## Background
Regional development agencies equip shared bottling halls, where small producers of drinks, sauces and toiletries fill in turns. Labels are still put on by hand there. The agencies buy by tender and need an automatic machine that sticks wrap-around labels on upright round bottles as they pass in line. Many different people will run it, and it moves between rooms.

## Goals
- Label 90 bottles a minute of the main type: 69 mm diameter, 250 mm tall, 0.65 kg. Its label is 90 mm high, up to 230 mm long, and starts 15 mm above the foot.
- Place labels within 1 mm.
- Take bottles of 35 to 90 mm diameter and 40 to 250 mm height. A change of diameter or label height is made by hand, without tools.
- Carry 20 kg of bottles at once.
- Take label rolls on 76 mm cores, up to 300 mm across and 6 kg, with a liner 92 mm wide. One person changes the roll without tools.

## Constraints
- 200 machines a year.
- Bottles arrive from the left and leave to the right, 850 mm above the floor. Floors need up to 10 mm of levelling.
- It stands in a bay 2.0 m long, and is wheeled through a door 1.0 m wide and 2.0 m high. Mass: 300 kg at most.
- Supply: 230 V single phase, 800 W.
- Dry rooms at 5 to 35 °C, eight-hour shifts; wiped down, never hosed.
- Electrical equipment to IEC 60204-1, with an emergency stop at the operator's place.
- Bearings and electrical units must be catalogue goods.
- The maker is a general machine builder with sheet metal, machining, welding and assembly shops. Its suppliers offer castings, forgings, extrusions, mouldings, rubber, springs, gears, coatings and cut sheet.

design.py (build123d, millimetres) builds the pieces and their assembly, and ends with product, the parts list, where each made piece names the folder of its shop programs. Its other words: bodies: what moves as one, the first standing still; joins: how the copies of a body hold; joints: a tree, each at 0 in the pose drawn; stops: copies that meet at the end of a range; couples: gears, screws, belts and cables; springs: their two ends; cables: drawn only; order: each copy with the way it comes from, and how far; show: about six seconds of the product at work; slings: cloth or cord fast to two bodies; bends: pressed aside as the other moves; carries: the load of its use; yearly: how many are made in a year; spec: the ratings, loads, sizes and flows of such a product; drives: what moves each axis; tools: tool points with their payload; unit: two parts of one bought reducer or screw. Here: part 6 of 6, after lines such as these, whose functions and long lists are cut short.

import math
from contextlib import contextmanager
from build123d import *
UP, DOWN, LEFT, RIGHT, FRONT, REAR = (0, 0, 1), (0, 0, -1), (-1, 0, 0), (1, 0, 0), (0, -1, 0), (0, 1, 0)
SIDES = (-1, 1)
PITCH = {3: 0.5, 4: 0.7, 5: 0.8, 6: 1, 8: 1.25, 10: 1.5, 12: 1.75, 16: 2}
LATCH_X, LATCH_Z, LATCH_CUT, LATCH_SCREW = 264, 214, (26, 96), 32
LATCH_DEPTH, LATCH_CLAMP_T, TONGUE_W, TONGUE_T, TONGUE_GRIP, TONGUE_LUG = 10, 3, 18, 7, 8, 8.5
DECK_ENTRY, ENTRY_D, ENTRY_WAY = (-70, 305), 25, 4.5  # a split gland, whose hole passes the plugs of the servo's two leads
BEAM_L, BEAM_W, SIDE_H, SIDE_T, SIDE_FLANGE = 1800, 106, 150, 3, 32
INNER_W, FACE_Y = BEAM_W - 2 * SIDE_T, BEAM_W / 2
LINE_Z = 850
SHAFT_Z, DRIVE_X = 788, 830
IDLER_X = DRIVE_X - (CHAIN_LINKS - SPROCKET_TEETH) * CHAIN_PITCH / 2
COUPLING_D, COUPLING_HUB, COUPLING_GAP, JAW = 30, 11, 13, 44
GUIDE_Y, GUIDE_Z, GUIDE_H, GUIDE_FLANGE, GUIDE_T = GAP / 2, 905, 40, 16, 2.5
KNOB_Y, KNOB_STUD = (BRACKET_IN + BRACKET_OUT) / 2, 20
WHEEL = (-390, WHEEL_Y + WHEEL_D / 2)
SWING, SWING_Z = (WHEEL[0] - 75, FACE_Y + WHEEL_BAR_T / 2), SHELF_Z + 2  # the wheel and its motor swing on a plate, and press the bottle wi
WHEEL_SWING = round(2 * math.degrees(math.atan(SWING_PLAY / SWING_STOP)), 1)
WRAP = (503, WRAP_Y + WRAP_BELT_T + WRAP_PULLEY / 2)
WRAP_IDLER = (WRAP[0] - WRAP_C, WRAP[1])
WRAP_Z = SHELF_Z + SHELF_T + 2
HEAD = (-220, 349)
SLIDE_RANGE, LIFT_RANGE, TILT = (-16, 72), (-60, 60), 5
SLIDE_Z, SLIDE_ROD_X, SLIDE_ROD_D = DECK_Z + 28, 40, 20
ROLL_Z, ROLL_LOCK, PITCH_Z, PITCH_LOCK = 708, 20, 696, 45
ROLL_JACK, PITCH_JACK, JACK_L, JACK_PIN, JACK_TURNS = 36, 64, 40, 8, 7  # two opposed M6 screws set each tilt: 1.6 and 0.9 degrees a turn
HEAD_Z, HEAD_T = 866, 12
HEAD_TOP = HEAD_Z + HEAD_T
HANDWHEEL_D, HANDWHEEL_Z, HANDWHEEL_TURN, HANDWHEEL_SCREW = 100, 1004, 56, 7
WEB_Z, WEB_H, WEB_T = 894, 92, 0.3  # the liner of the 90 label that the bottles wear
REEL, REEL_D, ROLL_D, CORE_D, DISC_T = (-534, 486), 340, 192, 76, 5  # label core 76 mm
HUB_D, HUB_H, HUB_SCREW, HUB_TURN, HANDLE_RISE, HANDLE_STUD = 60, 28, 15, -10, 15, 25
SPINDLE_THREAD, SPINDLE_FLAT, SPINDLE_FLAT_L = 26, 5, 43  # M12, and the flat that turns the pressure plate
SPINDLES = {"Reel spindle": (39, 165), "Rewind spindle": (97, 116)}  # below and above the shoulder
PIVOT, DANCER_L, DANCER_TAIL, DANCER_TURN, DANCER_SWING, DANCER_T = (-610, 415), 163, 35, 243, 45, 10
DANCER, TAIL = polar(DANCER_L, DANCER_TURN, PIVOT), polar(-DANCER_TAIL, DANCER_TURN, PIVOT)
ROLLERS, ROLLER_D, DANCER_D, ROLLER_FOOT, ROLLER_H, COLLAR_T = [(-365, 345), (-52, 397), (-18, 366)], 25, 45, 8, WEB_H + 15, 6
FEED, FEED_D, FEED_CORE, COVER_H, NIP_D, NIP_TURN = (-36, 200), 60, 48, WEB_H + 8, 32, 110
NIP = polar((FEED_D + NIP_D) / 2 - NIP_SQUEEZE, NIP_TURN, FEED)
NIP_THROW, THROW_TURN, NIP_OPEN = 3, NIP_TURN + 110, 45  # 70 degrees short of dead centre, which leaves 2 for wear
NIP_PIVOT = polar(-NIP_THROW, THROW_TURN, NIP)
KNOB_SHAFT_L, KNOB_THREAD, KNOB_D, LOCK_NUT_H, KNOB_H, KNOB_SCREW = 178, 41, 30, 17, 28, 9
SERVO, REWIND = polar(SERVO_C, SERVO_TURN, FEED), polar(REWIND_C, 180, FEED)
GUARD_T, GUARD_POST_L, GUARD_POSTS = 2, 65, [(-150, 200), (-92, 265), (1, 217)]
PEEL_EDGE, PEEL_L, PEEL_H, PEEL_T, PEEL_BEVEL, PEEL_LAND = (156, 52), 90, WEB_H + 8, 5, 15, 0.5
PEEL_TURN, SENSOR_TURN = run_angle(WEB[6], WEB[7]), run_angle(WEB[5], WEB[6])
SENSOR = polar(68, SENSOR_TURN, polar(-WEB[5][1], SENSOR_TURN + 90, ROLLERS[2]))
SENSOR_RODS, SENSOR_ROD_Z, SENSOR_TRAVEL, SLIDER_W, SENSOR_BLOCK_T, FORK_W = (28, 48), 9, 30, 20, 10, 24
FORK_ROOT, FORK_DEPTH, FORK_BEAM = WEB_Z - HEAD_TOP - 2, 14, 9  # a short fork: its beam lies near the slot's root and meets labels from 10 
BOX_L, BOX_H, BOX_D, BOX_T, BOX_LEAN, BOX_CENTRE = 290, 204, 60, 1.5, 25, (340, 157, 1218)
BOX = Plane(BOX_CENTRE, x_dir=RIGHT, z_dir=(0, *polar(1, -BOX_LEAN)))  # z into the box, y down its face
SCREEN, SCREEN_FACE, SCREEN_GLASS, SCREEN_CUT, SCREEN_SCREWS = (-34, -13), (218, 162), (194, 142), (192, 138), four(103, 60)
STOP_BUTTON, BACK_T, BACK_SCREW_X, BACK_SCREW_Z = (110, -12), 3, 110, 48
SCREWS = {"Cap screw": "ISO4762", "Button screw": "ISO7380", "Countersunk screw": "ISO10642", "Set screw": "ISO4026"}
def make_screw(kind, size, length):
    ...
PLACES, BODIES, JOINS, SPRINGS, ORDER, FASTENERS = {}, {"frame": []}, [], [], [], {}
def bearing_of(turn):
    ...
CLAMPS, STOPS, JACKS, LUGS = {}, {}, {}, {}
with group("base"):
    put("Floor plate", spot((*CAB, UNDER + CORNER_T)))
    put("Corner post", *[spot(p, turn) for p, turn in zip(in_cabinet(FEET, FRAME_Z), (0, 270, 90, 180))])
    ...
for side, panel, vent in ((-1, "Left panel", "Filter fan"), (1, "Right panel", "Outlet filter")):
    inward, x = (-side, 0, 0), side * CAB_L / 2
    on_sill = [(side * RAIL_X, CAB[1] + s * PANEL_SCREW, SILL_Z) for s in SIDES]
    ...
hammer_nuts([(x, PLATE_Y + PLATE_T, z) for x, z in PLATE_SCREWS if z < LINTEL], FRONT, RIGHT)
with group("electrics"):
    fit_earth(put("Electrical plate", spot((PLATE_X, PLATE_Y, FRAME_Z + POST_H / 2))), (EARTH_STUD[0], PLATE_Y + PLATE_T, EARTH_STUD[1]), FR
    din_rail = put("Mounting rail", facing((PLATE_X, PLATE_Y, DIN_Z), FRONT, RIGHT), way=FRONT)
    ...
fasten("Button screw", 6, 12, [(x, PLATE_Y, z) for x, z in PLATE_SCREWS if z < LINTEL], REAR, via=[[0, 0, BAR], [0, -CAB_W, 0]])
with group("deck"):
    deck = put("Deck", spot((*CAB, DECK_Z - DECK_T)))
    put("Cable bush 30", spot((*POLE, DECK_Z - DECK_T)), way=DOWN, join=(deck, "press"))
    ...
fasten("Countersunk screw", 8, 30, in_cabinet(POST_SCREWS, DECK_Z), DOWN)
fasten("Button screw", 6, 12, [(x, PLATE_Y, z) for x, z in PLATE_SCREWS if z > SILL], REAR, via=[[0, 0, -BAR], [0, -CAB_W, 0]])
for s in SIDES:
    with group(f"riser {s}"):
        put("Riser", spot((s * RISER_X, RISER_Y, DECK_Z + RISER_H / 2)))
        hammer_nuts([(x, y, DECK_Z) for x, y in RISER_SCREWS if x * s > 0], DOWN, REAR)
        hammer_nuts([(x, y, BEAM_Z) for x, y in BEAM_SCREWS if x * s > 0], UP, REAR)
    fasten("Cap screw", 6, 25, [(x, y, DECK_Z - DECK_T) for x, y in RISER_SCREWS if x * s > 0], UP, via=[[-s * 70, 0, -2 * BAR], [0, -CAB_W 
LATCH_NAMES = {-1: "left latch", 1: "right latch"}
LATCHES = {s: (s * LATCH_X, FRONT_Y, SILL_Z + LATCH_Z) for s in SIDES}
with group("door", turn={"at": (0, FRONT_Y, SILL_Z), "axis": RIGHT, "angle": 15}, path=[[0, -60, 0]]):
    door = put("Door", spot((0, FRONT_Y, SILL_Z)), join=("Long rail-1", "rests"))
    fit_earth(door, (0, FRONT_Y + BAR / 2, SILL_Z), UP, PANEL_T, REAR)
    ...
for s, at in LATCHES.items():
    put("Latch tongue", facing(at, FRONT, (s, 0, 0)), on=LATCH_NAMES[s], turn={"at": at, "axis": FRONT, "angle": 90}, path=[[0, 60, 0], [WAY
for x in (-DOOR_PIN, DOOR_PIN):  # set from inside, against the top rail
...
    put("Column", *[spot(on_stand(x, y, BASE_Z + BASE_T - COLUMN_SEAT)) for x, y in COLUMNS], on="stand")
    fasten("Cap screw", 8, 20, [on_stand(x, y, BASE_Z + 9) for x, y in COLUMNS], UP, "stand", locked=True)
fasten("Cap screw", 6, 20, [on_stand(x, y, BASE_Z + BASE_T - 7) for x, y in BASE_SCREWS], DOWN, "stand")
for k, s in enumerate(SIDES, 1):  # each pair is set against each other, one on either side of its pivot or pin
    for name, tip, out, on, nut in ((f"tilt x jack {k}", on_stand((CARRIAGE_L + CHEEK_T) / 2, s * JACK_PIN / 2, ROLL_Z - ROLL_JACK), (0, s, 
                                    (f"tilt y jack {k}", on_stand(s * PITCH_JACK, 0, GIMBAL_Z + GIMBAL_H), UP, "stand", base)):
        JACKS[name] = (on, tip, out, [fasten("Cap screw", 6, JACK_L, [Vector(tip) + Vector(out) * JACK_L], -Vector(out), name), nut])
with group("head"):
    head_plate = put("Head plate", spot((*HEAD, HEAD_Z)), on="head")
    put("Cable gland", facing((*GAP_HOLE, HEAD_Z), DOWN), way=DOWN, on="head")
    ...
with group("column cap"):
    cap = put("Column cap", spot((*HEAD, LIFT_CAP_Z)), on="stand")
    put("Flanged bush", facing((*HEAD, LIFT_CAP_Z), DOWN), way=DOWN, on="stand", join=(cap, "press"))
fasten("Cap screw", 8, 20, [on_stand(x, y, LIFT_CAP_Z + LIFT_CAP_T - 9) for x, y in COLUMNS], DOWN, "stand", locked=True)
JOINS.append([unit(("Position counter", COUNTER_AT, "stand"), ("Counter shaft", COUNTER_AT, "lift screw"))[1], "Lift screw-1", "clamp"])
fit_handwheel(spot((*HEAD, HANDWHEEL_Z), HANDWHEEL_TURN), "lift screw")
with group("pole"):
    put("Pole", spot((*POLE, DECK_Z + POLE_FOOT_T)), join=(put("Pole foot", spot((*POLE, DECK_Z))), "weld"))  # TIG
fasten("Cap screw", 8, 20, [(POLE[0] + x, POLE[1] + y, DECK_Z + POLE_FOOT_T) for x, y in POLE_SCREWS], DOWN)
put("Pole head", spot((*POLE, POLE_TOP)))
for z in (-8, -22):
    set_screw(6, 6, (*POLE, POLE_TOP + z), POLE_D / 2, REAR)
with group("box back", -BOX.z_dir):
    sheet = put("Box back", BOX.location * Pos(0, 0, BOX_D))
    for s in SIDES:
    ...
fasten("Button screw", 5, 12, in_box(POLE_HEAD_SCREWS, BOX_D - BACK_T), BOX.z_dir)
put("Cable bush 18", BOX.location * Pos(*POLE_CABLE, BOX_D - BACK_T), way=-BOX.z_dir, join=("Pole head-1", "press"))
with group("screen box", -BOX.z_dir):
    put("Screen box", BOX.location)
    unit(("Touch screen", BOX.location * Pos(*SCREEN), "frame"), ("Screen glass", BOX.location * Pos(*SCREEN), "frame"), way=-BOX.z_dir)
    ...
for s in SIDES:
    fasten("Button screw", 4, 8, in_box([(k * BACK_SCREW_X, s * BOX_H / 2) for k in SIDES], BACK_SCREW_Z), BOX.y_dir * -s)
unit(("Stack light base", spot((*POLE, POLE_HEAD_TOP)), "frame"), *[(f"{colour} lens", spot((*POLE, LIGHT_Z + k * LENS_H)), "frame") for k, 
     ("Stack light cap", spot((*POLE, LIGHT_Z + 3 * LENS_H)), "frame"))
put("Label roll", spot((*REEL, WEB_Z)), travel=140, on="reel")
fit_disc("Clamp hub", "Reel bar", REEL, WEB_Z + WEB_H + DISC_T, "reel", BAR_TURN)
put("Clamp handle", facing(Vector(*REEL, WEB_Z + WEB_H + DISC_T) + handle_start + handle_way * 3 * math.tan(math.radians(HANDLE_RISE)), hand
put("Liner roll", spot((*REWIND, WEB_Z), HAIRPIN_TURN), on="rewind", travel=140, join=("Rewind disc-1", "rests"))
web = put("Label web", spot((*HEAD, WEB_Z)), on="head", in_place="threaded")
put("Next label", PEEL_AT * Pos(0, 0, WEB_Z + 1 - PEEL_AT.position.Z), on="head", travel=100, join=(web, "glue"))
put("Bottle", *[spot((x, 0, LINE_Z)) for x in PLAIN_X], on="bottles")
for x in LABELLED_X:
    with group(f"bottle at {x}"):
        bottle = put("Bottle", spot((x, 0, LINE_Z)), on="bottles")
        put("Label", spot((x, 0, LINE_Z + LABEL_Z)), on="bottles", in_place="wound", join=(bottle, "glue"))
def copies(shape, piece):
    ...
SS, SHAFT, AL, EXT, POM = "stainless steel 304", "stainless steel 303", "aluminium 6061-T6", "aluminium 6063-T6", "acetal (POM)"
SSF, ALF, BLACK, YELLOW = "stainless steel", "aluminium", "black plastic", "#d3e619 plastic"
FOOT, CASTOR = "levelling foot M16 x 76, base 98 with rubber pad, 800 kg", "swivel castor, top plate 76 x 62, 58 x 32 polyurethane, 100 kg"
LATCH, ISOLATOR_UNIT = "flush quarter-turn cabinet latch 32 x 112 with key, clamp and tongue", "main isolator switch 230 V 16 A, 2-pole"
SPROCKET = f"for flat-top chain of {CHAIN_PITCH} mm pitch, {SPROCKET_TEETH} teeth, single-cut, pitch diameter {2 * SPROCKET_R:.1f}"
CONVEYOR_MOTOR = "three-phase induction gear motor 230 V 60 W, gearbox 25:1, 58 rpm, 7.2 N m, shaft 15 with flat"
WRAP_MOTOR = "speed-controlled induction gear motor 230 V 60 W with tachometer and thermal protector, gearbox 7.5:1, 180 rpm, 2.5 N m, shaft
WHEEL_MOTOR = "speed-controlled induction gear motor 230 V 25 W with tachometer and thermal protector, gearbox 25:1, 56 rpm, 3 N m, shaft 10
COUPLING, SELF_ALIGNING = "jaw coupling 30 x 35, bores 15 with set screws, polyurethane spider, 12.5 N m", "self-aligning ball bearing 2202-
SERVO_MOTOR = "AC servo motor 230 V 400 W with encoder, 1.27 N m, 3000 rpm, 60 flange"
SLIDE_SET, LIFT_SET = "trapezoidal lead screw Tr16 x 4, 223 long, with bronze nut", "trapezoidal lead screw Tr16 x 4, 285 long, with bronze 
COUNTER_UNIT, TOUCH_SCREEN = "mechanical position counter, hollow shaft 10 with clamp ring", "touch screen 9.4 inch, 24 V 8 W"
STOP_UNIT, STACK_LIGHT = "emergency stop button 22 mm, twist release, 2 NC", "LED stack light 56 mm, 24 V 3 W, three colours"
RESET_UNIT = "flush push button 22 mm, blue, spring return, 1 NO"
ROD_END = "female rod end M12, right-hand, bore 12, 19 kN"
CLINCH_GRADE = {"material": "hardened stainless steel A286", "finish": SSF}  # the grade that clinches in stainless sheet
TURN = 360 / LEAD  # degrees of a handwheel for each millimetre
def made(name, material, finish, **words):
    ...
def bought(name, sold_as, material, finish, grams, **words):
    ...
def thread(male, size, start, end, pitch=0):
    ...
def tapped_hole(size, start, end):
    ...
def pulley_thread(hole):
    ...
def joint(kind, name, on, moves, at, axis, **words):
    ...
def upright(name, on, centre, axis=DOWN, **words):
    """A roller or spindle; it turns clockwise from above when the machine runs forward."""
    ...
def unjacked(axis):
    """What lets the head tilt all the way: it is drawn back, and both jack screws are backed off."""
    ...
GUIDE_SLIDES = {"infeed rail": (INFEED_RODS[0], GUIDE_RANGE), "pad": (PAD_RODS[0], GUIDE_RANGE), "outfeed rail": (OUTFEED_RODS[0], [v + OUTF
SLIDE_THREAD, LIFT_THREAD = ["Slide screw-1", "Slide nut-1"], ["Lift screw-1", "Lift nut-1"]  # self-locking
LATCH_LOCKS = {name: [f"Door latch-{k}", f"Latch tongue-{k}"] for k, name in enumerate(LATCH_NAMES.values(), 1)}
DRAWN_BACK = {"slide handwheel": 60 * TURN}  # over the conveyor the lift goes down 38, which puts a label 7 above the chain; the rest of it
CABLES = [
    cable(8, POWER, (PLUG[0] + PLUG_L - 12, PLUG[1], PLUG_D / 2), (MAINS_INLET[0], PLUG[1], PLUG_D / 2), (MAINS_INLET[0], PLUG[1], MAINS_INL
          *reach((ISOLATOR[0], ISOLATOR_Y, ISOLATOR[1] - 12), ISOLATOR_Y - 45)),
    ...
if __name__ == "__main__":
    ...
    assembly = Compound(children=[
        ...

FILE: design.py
        *copies(make_screw("Cap screw", 8, 25), "Cap screw M8x25"),  # Cap screw M8x25
        *copies(make_screw("Cap screw", 8, 65), "Cap screw M8x65"),  # Cap screw M8x65
        *copies(make_screw("Countersunk screw", 4, 30), "Countersunk screw M4x30 with thread lock"),  # Countersunk screw M4x30 with thread lock
        *copies(make_screw("Countersunk screw", 5, 16), "Countersunk screw M5x16"),  # Countersunk screw M5x16
        *copies(make_screw("Countersunk screw", 5, 16), "Countersunk screw M5x16 with thread lock"),  # Countersunk screw M5x16 with thread lock
        *copies(make_screw("Countersunk screw", 5, 25), "Countersunk screw M5x25"),  # Countersunk screw M5x25
        *copies(make_screw("Countersunk screw", 6, 16), "Countersunk screw M6x16"),  # Countersunk screw M6x16
        *copies(make_screw("Countersunk screw", 6, 20), "Countersunk screw M6x20"),  # Countersunk screw M6x20
        *copies(make_screw("Countersunk screw", 6, 20), "Countersunk screw M6x20 with thread lock"),  # Countersunk screw M6x20 with thread lock
        *copies(make_screw("Countersunk screw", 6, 25), "Countersunk screw M6x25"),  # Countersunk screw M6x25
        *copies(make_screw("Countersunk screw", 8, 30), "Countersunk screw M8x30"),  # Countersunk screw M8x30
        *copies(make_screw("Set screw", 3, 4), "Set screw M3x4"),  # Set screw M3x4
        *copies(make_screw("Set screw", 3, 6), "Set screw M3x6"),  # Set screw M3x6
        *copies(make_screw("Set screw", 4, 4), "Set screw M4x4"),  # Set screw M4x4
        *copies(make_screw("Set screw", 4, 12), "Set screw M4x12 with thread lock"),  # Set screw M4x12 with thread lock
        *copies(make_screw("Set screw", 5, 8), "Set screw M5x8 with thread lock"),  # Set screw M5x8 with thread lock
        *copies(make_screw("Set screw", 5, 16), "Set screw M5x16 with thread lock"),  # Set screw M5x16 with thread lock
        *copies(make_screw("Set screw", 6, 6), "Set screw M6x6"),  # Set screw M6x6
        *copies(make_screw("Set screw", 6, 10), "Set screw M6x10 with thread lock"),  # Set screw M6x10 with thread lock
        *copies(make_screw("Set screw", 6, 12), "Set screw M6x12"),  # Set screw M6x12
        *copies(make_screw("Set screw", 6, 12), "Set screw M6x12 with thread lock"),  # Set screw M6x12 with thread lock
        *copies(make_screw("Set screw", 6, 16), "Set screw M6x16"),  # Set screw M6x16
    ])

product = {
    "name": "Automatic round bottle labelling machine",
    "yearly": 200,
    "pieces": {
        **made("Floor plate", SS, SSF),
        **made("Corner plate", SS, SSF),
        **made("Deck", SS, SSF),
        **made("Corner post", EXT, ALF),
        **made("Long rail", EXT, ALF),
        **made("Short rail", EXT, ALF),
        **made("Riser", EXT, ALF),
        **made("Left panel", SS, SSF),
        **made("Right panel", SS, SSF),
        **made("Door", SS, SSF),
        **made("Rear panel", SS, SSF),
        **made("Electrical plate", "mild steel S235", "zinc steel"),
        **made("Front side plate", SS, SSF),
        **made("Rear side plate", SS, SSF),
        **made("Infeed cover", SS, SSF),
        **made("Outfeed cover", SS, SSF),
        **made("Strip bearer", AL, ALF),
        **made("Beam spacer", AL, ALF),
        **made("Return roller", POM, "white plastic"),
        **made("Wear strip", "HDPE", "#2f7d22 plastic"),
        **made("Drive shaft", SHAFT, SSF),
        **made("Bearing cap", AL, ALF),
        **made("Motor flange", AL, ALF),
        **made("Bearing cartridge", AL, ALF),
        **made("Idler shaft", SHAFT, SSF),
        **made("Idler sleeve", AL, ALF),
        **made("Tension block", AL, ALF),
        **made("Rail bracket", AL, ALF),
        **made("Guide rod", SS, SSF),
        **made("Rear rod", SS, SSF),
        **made("Pad rod", SS, SSF),
        **made("Front infeed rail", SS, SSF),
        **made("Rear infeed rail", SS, SSF),
        **made("Outfeed rail", SS, SSF),
        **made("Counter plate", AL, ALF),
        **made("Sponge pad", "foam", "#6b655c rubber"),
        **made("Mount block", AL, ALF),
        **made("Spindle housing", AL, ALF),
        **made("Bearing spacer", AL, ALF),
        **made("Reel spindle", SHAFT, SSF),
        **made("Rewind spindle", SHAFT, SSF, threads=[thread(True, 12, -SPINDLES["Rewind spindle"][0], SPINDLE_THREAD - SPINDLES["Rewind spindle"][0])]),
        **made("Felt disc", "felt", "felt"),
        **made("Pressure plate", SS, SSF),
        **made("Clutch collar", SHAFT, SSF),
        **made("Clutch spring", SS, SSF),
        **made("Tension spring", SS, SSF),
        **made("Wheel bracket", AL, ALF),
        **made("Wheel plate", AL, ALF),
        **made("Spacing wheel", AL, ALF),
        **made("Wheel tyre", "rubber NBR", "#77736e rubber"),
        **made("Wrap bottom plate", AL, ALF),
        **made("Wrap top plate", AL, ALF),
        **made("Wrap post", AL, ALF),
        **made("Backing plate", "HDPE", "white plastic"),
        **made("Wrap shaft", SHAFT, SSF),
        **made("Wrap drive pulley", AL, ALF),
        **made("Wrap idler pulley", AL, ALF),
        **made("Wrap idler axle", SHAFT, SSF),
        **made("Slide block", AL, ALF),
        **made("Slide carriage", AL, ALF),
        **made("Lower cheek", AL, ALF),
        **made("Upper cheek", AL, ALF),
        **made("Gimbal block", AL, ALF),
        **made("Column base", AL, ALF),
        **made("Column", SHAFT, "chrome"),
        **made("Lift carriage", AL, ALF),
        **made("Column cap", AL, ALF),
        **made("Head plate", AL, ALF),
        **made("Belt guard", SS, SSF),
        **made("Reel arm", AL, ALF),
        **made("Dancer arm", AL, ALF),
        **made("Dancer spring", SS, SSF),
        **made("Roller axle", SHAFT, SSF),
        **made("Roller cap", AL, ALF),
        **made("Guide roller", AL, ALF),
        **made("Dancer roller", AL, ALF),
        **made("Web collar", POM, BLACK),
        **made("Dancer collar", POM, BLACK),
        **made("Pin collar", AL, "black anodised aluminium"),
        **made("Turn post", SHAFT, SSF),
        **made("Bridge post", SHAFT, SSF),
        **made("Reel disc", "acrylic", YELLOW),
        **made("Rewind disc", "acrylic", YELLOW),
        **made("Reel bar", "acrylic", YELLOW),
        **made("Disc plate", SS, SSF),
        **made("Brake drum", AL, ALF),
        **made("Reel core", AL, ALF),
        **made("Rewind mandrel", POM, BLACK),
        **made("Hairpin", SS, SSF),
        **made("Clamp hub", AL, ALF),
        **made("Servo plate", AL, ALF),
        **made("Feed roller", AL, ALF),
        **made("Feed shaft", SHAFT, SSF),
        **made("Feed roller cover", "rubber NBR", "#5e4426 rubber"),
        **made("Nip roller", AL, ALF),
        **made("Nip shaft", SHAFT, SSF, threads=[thread(True, 10, KNOB_SHAFT_L - HEAD_T, KNOB_SHAFT_L - HEAD_T - KNOB_THREAD)]),
        **made("Press shaft", SHAFT, SSF, threads=[thread(True, 10, KNOB_SHAFT_L - HEAD_T, KNOB_SHAFT_L - HEAD_T - KNOB_THREAD)]),
        **made("Press leaf", "stainless spring steel 301", SSF, flexible=True),
        **made("Knurled lock nut", AL, ALF, threads=[thread(False, 10, 0, LOCK_NUT_H)]),
        **made("Setting knob", AL, ALF, threads=[thread(False, 10, 0, 21)]),
        **made("Feed bridge", AL, ALF),
        **made("Press bridge", AL, ALF),
        **made("Peel arm", AL, ALF),
        **made("Peel post", AL, ALF),
        **made("Peel plate", SS, SSF),
        **made("Sensor block", AL, ALF),
        **made("Sensor slider", AL, ALF),
        **made("Pole", SS, "chrome"),
        **made("Pole foot", SS, SSF),
        **made("Pole head", AL, ALF),
        **made("Screen box", SS, SSF),
        **made("Box back", SS, SSF),
        "Nut M4": {"bought": "ISO4032 M4"},
        "Nut M5": {"bought": "ISO4032 M5"},
        "Earth stud": {"bought": "STUD M5x12", **CLINCH_GRADE},
        "Nut M16": {"bought": "ISO4032 M16"},
        "Thin nut M12": {"bought": "ISO4035 M12"},
        "Lock nut M12": {"bought": "ISO7040 M12"},
        "Washer M8": {"bought": "ISO7089 M8"},
        "Washer M6": {"bought": "ISO7089 M6"},
        "Clinch stud": {"bought": "STUD M4x10", **CLINCH_GRADE},
        "Clinch nut M4": {"bought": "CLINCH M4", **CLINCH_GRADE},
        "Clinch nut M5": {"bought": "CLINCH M5", **CLINCH_GRADE},
        "Clinch nut M6": {"bought": "CLINCH M6", **CLINCH_GRADE},
        "Pivot dowel": {"bought": "ISO2338 10x24"},
        "Jack pin": {"bought": "ISO2338 8x24"},
        "Stop pin": {"bought": "ISO2338 6x24"},
        "Tension rod": {"bought": "ROD M12x80"},
        "Cable gland": {"bought": "GLAND M16"},
        "Bearing 6800 inner ring": {"bought": "BEARING 6800"},
        "Bearing 6800 outer ring": {"bought": "BEARING 6800"},
        "Bearing 6001 inner ring": {"bought": "BEARING 6001"},
        "Bearing 6001 outer ring": {"bought": "BEARING 6001"},
        "Bearing 6002 inner ring": {"bought": "BEARING 6002"},
        "Bearing 6002 outer ring": {"bought": "BEARING 6002"},
        "Bearing 6803 inner ring": {"bought": "BEARING 6803"},
        "Bearing 6803 outer ring": {"bought": "BEARING 6803"},
        **bought("Bearing 2202 inner ring", SELF_ALIGNING, "bearing steel", "steel", 20),
        **bought("Bearing 2202 outer ring", SELF_ALIGNING, "bearing steel", "steel", 40),
        **bought("Split gland", "split cable gland M25 x 1.5 for leads with plugs, insert for 6 and 7", "PA6", BLACK, 22, threads=[thread(True, ENTRY_D, 0, -10, pitch=1.5)]),
        **bought("Hammer nut", "hammer nut for profile 40, slot 8, M6, steel", "mild steel", "zinc steel", 4.6, threads=[thread(False, 6, 2.2, -5)]),
        **bought("Earth lug", "ring cable lug M5 with toothed lock washer", "copper", "tin", 2),
        **bought("Gland nut", "gland lock nut M16 x 1.5", "brass", "nickel", 8, threads=[thread(False, 16, 0, 5, pitch=1.5)]),
        **bought("Foot base", FOOT, "pa6, glass-filled", BLACK, 190),
        **bought("Foot stud", FOOT, "mild steel", "zinc steel", 145, threads=[thread(True, 16, 120, 50)]),
        **bought("Castor fork", CASTOR, "mild steel", "zinc steel", 380),
        **bought("Castor wheel", CASTOR, "polyurethane", "#c8321a plastic", 170),
        **bought("Door latch", LATCH, "zinc", "chrome", 150, threads=[tapped_hole(4, (0, s * LATCH_SCREW, -LATCH_DEPTH), (0, s * LATCH_SCREW, -1)) for s in SIDES]),
        **bought("Latch clamp", LATCH, "mild steel", "zinc steel", 80),
        **bought("Latch tongue", LATCH, "zinc", "zinc steel", 80),
        **bought("Door catch", "ball plunger M6 x 15, 11 to 18 N, with thread lock", SS, SSF, 2, threads=[thread(True, 6, 0, -15)]),
        **bought("Door seal", "self-adhesive sealing tape 10 x 3, closed-cell EPDM", "foam", "black rubber", 7),
        **bought("Filter fan", "filter fan 120 mm, 24 V 5 W", "ABS", BLACK, 420),
        **bought("Outlet filter", "outlet filter 120 mm with mat", "ABS", BLACK, 150),
        **bought("Hole plug 30", "rubber blanking plug for a 30 mm hole", "rubber", "black rubber", 5),
        **bought("Hole plug 16", "rubber blanking plug for a 16 mm hole", "rubber", "black rubber", 2),
        **bought("Cable bush 30", "rubber sleeve grommet for a 30 mm hole", "rubber", "black rubber", 3),
        **bought("Cable bush 18", "rubber sleeve grommet for an 18 mm hole", "rubber", "black rubber", 2),
        **bought("Earth bar", "earth terminal bar, six ways, 16 mm2", "brass", "brass", 85),
        **bought("Mains plug", "mains plug CEE 7/7, 16 A, rewireable", "PVC", BLACK, 42),
        **bought("Guard post", "male-female hexagon standoff M5 x 65 + 8, 8 across flats", SS, SSF, 28, threads=[thread(True, 5, 8, 0), thread(False, 5, -GUARD_POST_L, 10 - GUARD_POST_L)]),
        **bought("Mounting rail", "DIN rail 35 x 7.5, 490 long", "mild steel", "zinc steel", 170),
        **bought("PLC", "PLC 24 V, 14 inputs, 10 transistor outputs with pulse train, 4 analogue outputs, clip for DIN rail", "PC", "dark grey plastic", 550),
        **bought("Terminal block", "terminal block for 24 V, 0 V and earth, clip for DIN rail", "PA6", "grey plastic", 160),
        **bought("Power supply", "enclosed power supply 230 V to 24 V 100 W, clip for DIN rail", "PC", "#5f7fa8 plastic", 420),
        **bought("Safety relay", "two-channel safety relay 24 V with monitored manual reset, feedback loop and signal contact, clip for DIN rail", "PC", "yellow plastic", 350),
        **bought("Contactor", "contactor 230 V 12 A with mirror contact, coil 24 V, clip for DIN rail", "PA6", "light grey plastic", 480),
        **bought("Wrap breaker", "circuit breaker 230 V 1 A, clip for DIN rail", "PA6", "white plastic", 110),
        **bought("Wheel breaker", "circuit breaker 230 V 0.5 A, clip for DIN rail", "PA6", "white plastic", 110),
        **bought("Control breaker", "circuit breaker 230 V 2 A, clip for DIN rail", "PA6", "white plastic", 110),
        **bought("Main breaker", "two-pole circuit breaker 230 V 10 A, clip for DIN rail", "PA6", "white plastic", 220),
        **bought("Servo drive", "servo drive 230 V for 400 W", "PC", "dark grey plastic", 1300),
        **bought("Inverter", "frequency inverter 230 V for 370 W", "PC", "dark grey plastic", 1100),
        **bought("Speed controller", "speed controller for AC gear motor 60 W, 230 V, with run input and analogue speed input", "ABS", "light grey plastic", 350),
        **bought("Wheel controller", "speed controller for AC gear motor 25 W, 230 V, with run input and analogue speed input", "ABS", "light grey plastic", 350),
        **bought("Mains filter", "mains filter 230 V 10 A", "mild steel", "zinc steel", 330),
        **bought("Isolator handle", ISOLATOR_UNIT, "PA6", "red plastic", 35),
        **bought("Isolator", ISOLATOR_UNIT, "PA6", BLACK, 110),
        **bought("Chain", "flat-top conveyor chain 820-K325, acetal, 38.1 mm pitch, 94 links", "acetal", "#f3e6c4 plastic", 3000),
        **bought("Drive sprocket", f"machined nylon sprocket {SPROCKET}, bore 25 with keyway", "PA6", "white plastic", 360, threads=[tapped_hole(6, (0, 22, -26), (0, 12.5, -26))]),
        **bought("Idler sprocket", f"machined nylon idler sprocket {SPROCKET}, plain bore for a 17 shaft", "PA6", "white plastic", 330),
        **bought("Parallel key", "parallel key DIN 6885 A 8 x 7 x 32", "steel C45", "steel", 13),
        **bought("Rod end", ROD_END, "zinc steel", "zinc steel", 81, threads=[thread(False, 12, -50, -28)]),
        **bought("Rod end ball", ROD_END, "bearing steel", "chrome", 26),
        **bought("Conveyor gearmotor", CONVEYOR_MOTOR, "aluminium", "black paint", 4000),
        **bought("Conveyor gearmotor shaft", CONVEYOR_MOTOR, "steel C45", "steel", 80),
        **bought("Wrap gearmotor", WRAP_MOTOR, "aluminium", "black paint", 4000),
        **bought("Wrap gearmotor shaft", WRAP_MOTOR, "steel C45", "steel", 80),
        **bought("Wheel gearmotor", WHEEL_MOTOR, "aluminium", "black paint", 2400),
        **bought("Wheel gearmotor shaft", WHEEL_MOTOR, "steel C45", "steel", 35),
        **bought("Coupling hub", COUPLING, "aluminium", ALF, 22, threads=[tapped_hole(5, (COUPLING_D / 2, 0, -COUPLING_HUB / 2), (7.5, 0, -COUPLING_HUB / 2))]),
        **bought("Coupling spider", COUPLING, "polyurethane", "red plastic", 5),
        **bought("Wrap belt", "endless flat belt 188 x 746 with a 9 mm cellular rubber face and V-guide K6", "rubber", "#4c8a35 rubber", 630, flexible=True),
        **bought("Shim ring 12", "support ring 12 x 16 x 2", SS, SSF, 1.4),
        **bought("Shim ring 17", "shim ring 17 x 20 x 1.5", SS, SSF, 1),
        **bought("Star knob", "star knob 30, M6x20 stud", "pa6, glass-filled", BLACK, 14, threads=[thread(True, 6, 0, -KNOB_STUD)]),
        **bought("Sensor knob", "star knob 20, M5x12 stud", "pa6, glass-filled", BLACK, 6, threads=[thread(True, 5, 0, -12)]),
        **bought("Clamp handle", "taper handle 50, M6x25 stud", "bakelite", BLACK, 15, threads=[thread(True, 6, 0, HANDLE_STUD)]),
        **bought("Fibre sensor head", "diffuse fibre-optic bottle sensor head M4", SS, SSF, 2, threads=[thread(True, 4, 0, GUIDE_T)]),
        **bought("Fibre amplifier", "fibre-optic sensor amplifier 24 V", "PC", BLACK, 40),
        **bought("Gap sensor", f"fork label gap sensor 24 V, 3 mm slot, {FORK_DEPTH} deep, beam {FORK_BEAM} from its root", "ABS", "#b02a22 plastic", 35),
        **bought("Sensor rod", "ground stainless shaft 6 x 100", SS, SSF, 22),
        **bought("Slide rod", "hardened and ground shaft 20 x 200, hard chromed", "hardened shaft steel", "chrome", 490),
        **bought("Slide bush", "wrapped bush 20 x 23 x 25, PTFE lined", "bronze", "bronze", 19),
        **bought("Column bush", "wrapped bush 25 x 28 x 50, PTFE lined", "bronze", "bronze", 47),
        **bought("Flanged bush", "flanged bronze bush 10 x 12 x 12", "bronze", "bronze", 6),
        **bought("Slide screw", SLIDE_SET, "steel C45", "steel", 240),
        **bought("Slide nut", SLIDE_SET, "bronze", "bronze", 140),
        **bought("Lift screw", LIFT_SET, "steel C45", "steel", 300),
        **bought("Lift nut", LIFT_SET, "bronze", "bronze", 140),
        **bought("Handwheel", "two-spoke handwheel 100 with handle, bore 10", "bakelite", BLACK, 230, threads=[tapped_hole(6, (0, 15, HANDWHEEL_SCREW), (0, 5, HANDWHEEL_SCREW))]),
        **bought("Position counter", COUNTER_UNIT, "PA6", "#f79a1e plastic", 70),
        **bought("Counter shaft", COUNTER_UNIT, SS, SSF, 50),
        **bought("Servo motor", SERVO_MOTOR, "aluminium", "#2c3833 paint", 1130),
        **bought("Servo shaft", SERVO_MOTOR, "steel C45", "steel", 70),
        **bought("Servo pulley", "timing pulley HTD 5M, 20 teeth, 9 mm belt, bore 14", "aluminium", ALF, 35, threads=[pulley_thread(14)]),
        **bought("Feed pulley", "timing pulley HTD 5M, 40 teeth, 9 mm belt, bore 15", "aluminium", ALF, 120, threads=[pulley_thread(15)]),
        **bought("Take-off pulley", "timing pulley HTD 5M, 30 teeth, 9 mm belt, bore 15", "aluminium", ALF, 70, threads=[pulley_thread(15)]),
        **bought("Rewind pulley", "timing pulley HTD 5M, 20 teeth, 9 mm belt, bushed bore 12", "aluminium", ALF, 28),
        **bought("Servo belt", "timing belt HTD 5M, 9 wide, endless, 415 long, 83 teeth", "rubber", "black rubber", 13, flexible=True),
        **bought("Rewind belt", "timing belt HTD 5M, 9 wide, endless, 445 long, 89 teeth", "rubber", "black rubber", 14, flexible=True),
        **bought("Shoulder screw", "shoulder screw ISO 7379 10 x 12, M8, with thread lock", SS, SSF, 22, threads=[thread(True, 8, 0, -11)]),
        **bought("Swing screw", "shoulder screw ISO 7379 10 x 50, M8, with thread lock", SS, SSF, 46, threads=[thread(True, 8, 0, -13)]),
        **bought("Strip screw", "shoulder screw 5 x 6, M4, with thread lock", SS, SSF, 3.5, threads=[thread(True, 4, 0, -8)]),
        **bought("Spring anchor", "grooved spring anchor pin DIN 1469, 6 x 40", SS, SSF, 9),
        **bought("Short anchor", "grooved spring anchor pin DIN 1469, 6 x 25", SS, SSF, 5),
        **bought("Crank pin", "grooved spring anchor pin DIN 1469, 4 x 40", SS, SSF, 4),
        **bought("Brake cord", "elastic round cord 5, polyurethane 95 Shore A, with an eye at each end", "TPU", "#d9772b plastic", 9, flexible=True),
        **bought("Core grip", "press-fit ball plunger 10 x 13, 12 to 24 N", SS, SSF, 5),
        **bought("Touch screen", TOUCH_SCREEN, "ABS", "#8d8d8f plastic", 750, threads=[tapped_hole(4, (x, y, 0), (x, y, -5.2)) for x, y in SCREEN_SCREWS]),
        **bought("Screen glass", TOUCH_SCREEN, "glass", "#242424 plastic", 80),
        **bought("Stop button collar", STOP_UNIT, "PA6", "#f0dc1e plastic", 22, threads=[thread(True, 22, -13, -0.5, pitch=1.5)]),
        **bought("Stop button mushroom", STOP_UNIT, "PA6", "#d42a30 plastic", 14),
        **bought("Stop button contacts", STOP_UNIT, "PA6", BLACK, 32, threads=[thread(False, 22, -13, -BOX_T, pitch=1.5)]),

        **bought("Reset button collar", RESET_UNIT, "PA6", BLACK, 12, threads=[thread(True, 22, -13, -0.5, pitch=1.5)]),
        **bought("Reset button cap", RESET_UNIT, "PA6", "blue plastic", 3),
        **bought("Reset button contacts", RESET_UNIT, "PA6", BLACK, 22, threads=[thread(False, 22, -13, -BACK_T, pitch=1.5)]),
        **bought("Stack light base", STACK_LIGHT, "ABS", "white plastic", 160, threads=[thread(True, 16, 0, -12)]),
        **bought("Red lens", STACK_LIGHT, "PC", "#9c1c20 plastic", 45),
        **bought("Green lens", STACK_LIGHT, "PC", "#1e9230 plastic", 45),
        **bought("White lens", STACK_LIGHT, "PC", "#f2f2f2 plastic", 45),
        **bought("Stack light cap", STACK_LIGHT, "ABS", "white plastic", 15),
        **bought("Label roll", "roll of self-adhesive labels on a 76 mm core", "card", "white paint", 2240, prop=True),
        **bought("Liner roll", "spent liner, wound up", "card", "white paint", 940, prop=True),
        **bought("Label web", "label web, paper tape 92 wide", "card", "white paint", 29, prop=True, flexible=True),
        **bought("Bottle", "round bottle 0.6 l, filled", "PET", "#0fa58c plastic", 650, prop=True),
        **bought("Label", "self-adhesive wrap-around label", "card", "#c9c526 paint", 2, prop=True, flexible=True),
        **bought("Next label", "self-adhesive wrap-around label, on its liner", "card", "#c9c526 paint", 1.3, prop=True, flexible=True),
        **{name: {"bought": f"{SCREWS[kind]} M{size}x{length}", "finish": SSF} for name, (kind, size, length) in FASTENERS.items()},
    },
    "bodies": BODIES,
    "joins": JOINS,
    "joints": [  # rear rails, rail heights, feet, tensioners, peel arm, web press and collars are set with a tool or knob and drawn locked
        joint("hinge", "conveyor", "frame", "drive shaft", (DRIVE_X, 0, SHAFT_Z), REAR),
        joint("hinge", "conveyor idler", "frame", "idler", (IDLER_X, 0, SHAFT_Z), REAR),
        joint("slide", "bottles", "frame", "bottles", (0, 0, LINE_Z), RIGHT, range=[0, 1700], loose=True, after={"wheel swing": WHEEL_SWING}),  # the chain carries them, they push the sprung wheel back, and they roll in the wrap station
        joint("hinge", "wrap belt", "frame", "wrap pulley", (*WRAP, WRAP_Z), UP),
        upright("wrap idler", "frame", WRAP_IDLER, UP),
        joint("hinge", "wheel swing", "frame", "wheel arm", (*SWING, SWING_Z), UP, range=[0, WHEEL_SWING]),
        upright("spacing wheel", "wheel arm", WHEEL, UP),
        *[joint("slide", name, "frame", name, (x, -FACE_Y - KNOB_Y, GUIDE_Z), REAR, range=travel, holds_by=CLAMPS[name]) for name, (x, travel) in GUIDE_SLIDES.items()],
        joint("hinge", "slide handwheel", "frame", "slide screw", (*HEAD, SLIDE_Z), FRONT, range=[v * TURN for v in SLIDE_RANGE], holds_by=SLIDE_THREAD),
        joint("slide", "head slide", "frame", "carriage", (*HEAD, SLIDE_Z), REAR, range=SLIDE_RANGE, holds_by=SLIDE_THREAD),
        joint("hinge", "head tilt x", "carriage", "gimbal", (*HEAD, ROLL_Z), RIGHT, range=[-TILT, TILT], holds_by=CLAMPS["roll"], after=unjacked("tilt x")),
        joint("hinge", "head tilt y", "gimbal", "stand", (*HEAD, PITCH_Z), REAR, range=[-TILT, TILT], holds_by=CLAMPS["pitch"], after=unjacked("tilt y")),
        *[joint("screw", name, on, name, tip, out, pitch=PITCH[6], range=[0, 360 * JACK_TURNS], holds_by=pair) for name, (on, tip, out, pair) in JACKS.items()],
        joint("hinge", "lift handwheel", "stand", "lift screw", (*HEAD, HANDWHEEL_Z), DOWN, range=[v * TURN for v in LIFT_RANGE], holds_by=LIFT_THREAD, after=DRAWN_BACK),
        joint("slide", "head lift", "stand", "head", (*HEAD, HEAD_Z), UP, range=LIFT_RANGE, holds_by=LIFT_THREAD),
        joint("hinge", "label drive", "head", "feed roller", (*FEED, WEB_Z), DOWN),
        joint("hinge", "servo rotor", "head", "servo rotor", (*SERVO, HEAD_Z), DOWN),
        joint("hinge", "nip release", "head", "nip shaft", (*NIP_PIVOT, WEB_Z), DOWN, range=[0, NIP_OPEN]),
        upright("nip roller", "nip shaft", NIP, UP),
        upright("rewind", "head", REWIND),
        upright("reel", "head", REEL, holds_by=CLAMPS["reel"]),
        joint("hinge", "dancer", "head", "dancer", (*PIVOT, HEAD_TOP), UP, range=[0, DANCER_SWING]),
        upright("dancer roller", "dancer", DANCER, UP),
        *[upright(f"guide roller {k + 1}", "head", centre, DOWN if k else UP) for k, centre in enumerate(ROLLERS)],
        joint("slide", "gap sensor", "head", "sensor", (*SENSOR, HEAD_TOP), bearing_of(SENSOR_TURN), range=[-SENSOR_TRAVEL, SENSOR_TRAVEL], holds_by=CLAMPS["sensor"]),
        *[joint("hinge", name, "frame", name, LATCHES[s], FRONT, range=[0, 90], holds_by=LATCH_LOCKS[name]) for s, name in LATCH_NAMES.items()],
        joint("slide", "stop button", "frame", "stop button", STOP_AT.position, BOX.z_dir, range=[0, 5], holds_by=["Stop button collar-1", "Stop button mushroom-1"]),
        joint("slide", "reset button", "frame", "reset button", RESET_AT.position, -BOX.z_dir, range=[0, 4], holds_by=["Reset button collar-1", "Reset button cap-1"]),
    ],
    "stops": [
        *[{"joint": name, "at": at, "between": CLAMPS[name]} for name, (_, travel) in GUIDE_SLIDES.items() for at in travel],
        *[{"joint": "wheel swing", "at": at, "between": STOPS["wheel swing"]} for at in (0, WHEEL_SWING)],
        {"joint": "nip release", "at": 0, "between": ["Nip roller-1", "Feed roller cover-1"]},
        {"joint": "nip release", "at": NIP_OPEN, "between": STOPS["nip"]},
        *[{"joint": "head slide", "at": at, "between": ["Slide carriage-1", f"Slide block-{k + 1}"]} for k, at in enumerate(SLIDE_RANGE)],
        {"joint": "head lift", "at": LIFT_RANGE[0], "between": ["Lift carriage-1", "Column base-1"]},
        {"joint": "head lift", "at": LIFT_RANGE[1], "between": ["Head plate-1", "Column cap-1"]},
        *[{"joint": name, "at": s * TILT, "between": CLAMPS[key]} for name, key in (("head tilt x", "roll"), ("head tilt y", "pitch")) for s in SIDES],
        *[{"joint": "dancer", "at": at, "between": STOPS["dancer"]} for at in (0, DANCER_SWING)],
        *[{"joint": "gap sensor", "at": s * SENSOR_TRAVEL, "between": ["Sensor slider-1", f"Sensor block-{k + 1}"]} for k, s in enumerate(SIDES)],
        *[{"joint": name, "at": at, "between": [f"Latch tongue-{k}", f"Latch clamp-{k}"]} for k, name in enumerate(LATCH_LOCKS, 1) for at in (0, 90)],
        {"joint": "stop button", "at": 5, "between": ["Stop button mushroom-1", "Stop button collar-1"]},
        {"joint": "reset button", "at": 4, "between": ["Reset button cap-1", "Reset button collar-1"]},
    ],
    "couples": [
        {"follows": "conveyor idler", "drive": "conveyor", "between": ["Idler sprocket-1", "Drive sprocket-1"], "belt": "Chain-1"},
        {"follows": "wrap idler", "drive": "wrap belt", "between": ["Wrap idler pulley-1", "Wrap drive pulley-1"], "belt": "Wrap belt-1"},
        {"follows": "servo rotor", "drive": "label drive", "between": ["Servo pulley-1", "Feed pulley-1"], "belt": "Servo belt-1"},
        {"follows": "rewind", "drive": "label drive", "between": ["Rewind pulley-1", "Take-off pulley-1"], "belt": "Rewind belt-1"},  # the pulley slips between its felts at 0.29 N m
        {"follows": "nip roller", "drive": "label drive", "between": ["Nip roller-1", "Feed roller cover-1"], "friction": True},
        {"follows": "head slide", "drive": "slide handwheel", "ratio": 1 / TURN, "between": ["Slide nut-1", "Slide screw-1"], "unit": True},
        {"follows": "head lift", "drive": "lift handwheel", "ratio": 1 / TURN, "between": ["Lift nut-1", "Lift screw-1"], "unit": True},
    ],
    "springs": SPRINGS,
    "slings": [["Brake cord-1", "head", "dancer"]],
    "bends": [["Label web-1", name] for name in ("Dancer roller-1", "Roller axle-5", "Nip roller-1")],
    "drives": [
        {"joint": "conveyor", "by": ["Conveyor gearmotor-1", "Conveyor gearmotor shaft-1"], "rated": 7.2, "peak": 9.5, "speed": 348},
        {"joint": "spacing wheel", "by": ["Wheel gearmotor-1", "Wheel gearmotor shaft-1"], "rated": 3, "peak": 3.6, "speed": 336},
        {"joint": "wrap belt", "by": ["Wrap gearmotor-1", "Wrap gearmotor shaft-1"], "rated": 2.5, "peak": 3.5, "speed": 1080},
        {"joint": "label drive", "by": ["Servo motor-1", "Servo shaft-1"], "rated": 2.5, "peak": 7.5, "speed": 1280},
    ],
    "tools": [{"on": "Peel plate-1", "at": [*PEEL_EDGE, WEB_Z + WEB_H / 2], "payload_kg": 0.01}],  # one label
    "carries": [{"on": ["Wear strip-1", "Wear strip-2"], "newtons": 200}, {"on": ["Reel disc-1"], "newtons": 60}],
    "cables": CABLES,
    "order": ORDER,
    "show": [
        {"move": {"slide handwheel": 45 * TURN}, "seconds": 0.8},
        {"move": {"lift handwheel": 30 * TURN, "pad": -20, "infeed rail": -20, "outfeed rail": -20}, "seconds": 0.8},
        {"move": {"lift handwheel": -29 * TURN, "slide handwheel": -14 * TURN, "pad": 0, "infeed rail": 0, "outfeed rail": 0}, "seconds": 1},
        {"light": True, "seconds": 0.2},
        {"move": {"conveyor": 63, "bottles": 60, "wrap belt": 191, "spacing wheel": 38, "label drive": 230, "dancer": 25, "reel": 45}, "seconds": 1.6, "steady": True},
        {"move": {"conveyor": 126, "bottles": 120, "wrap belt": 382, "spacing wheel": 76, "label drive": 420, "dancer": 0, "reel": 130}, "seconds": 1.6, "steady": True},
    ],
    "spec": {"size": [BEAM_L, None, None], "grams": 250000, "volts": 230, "watts": 800},
}
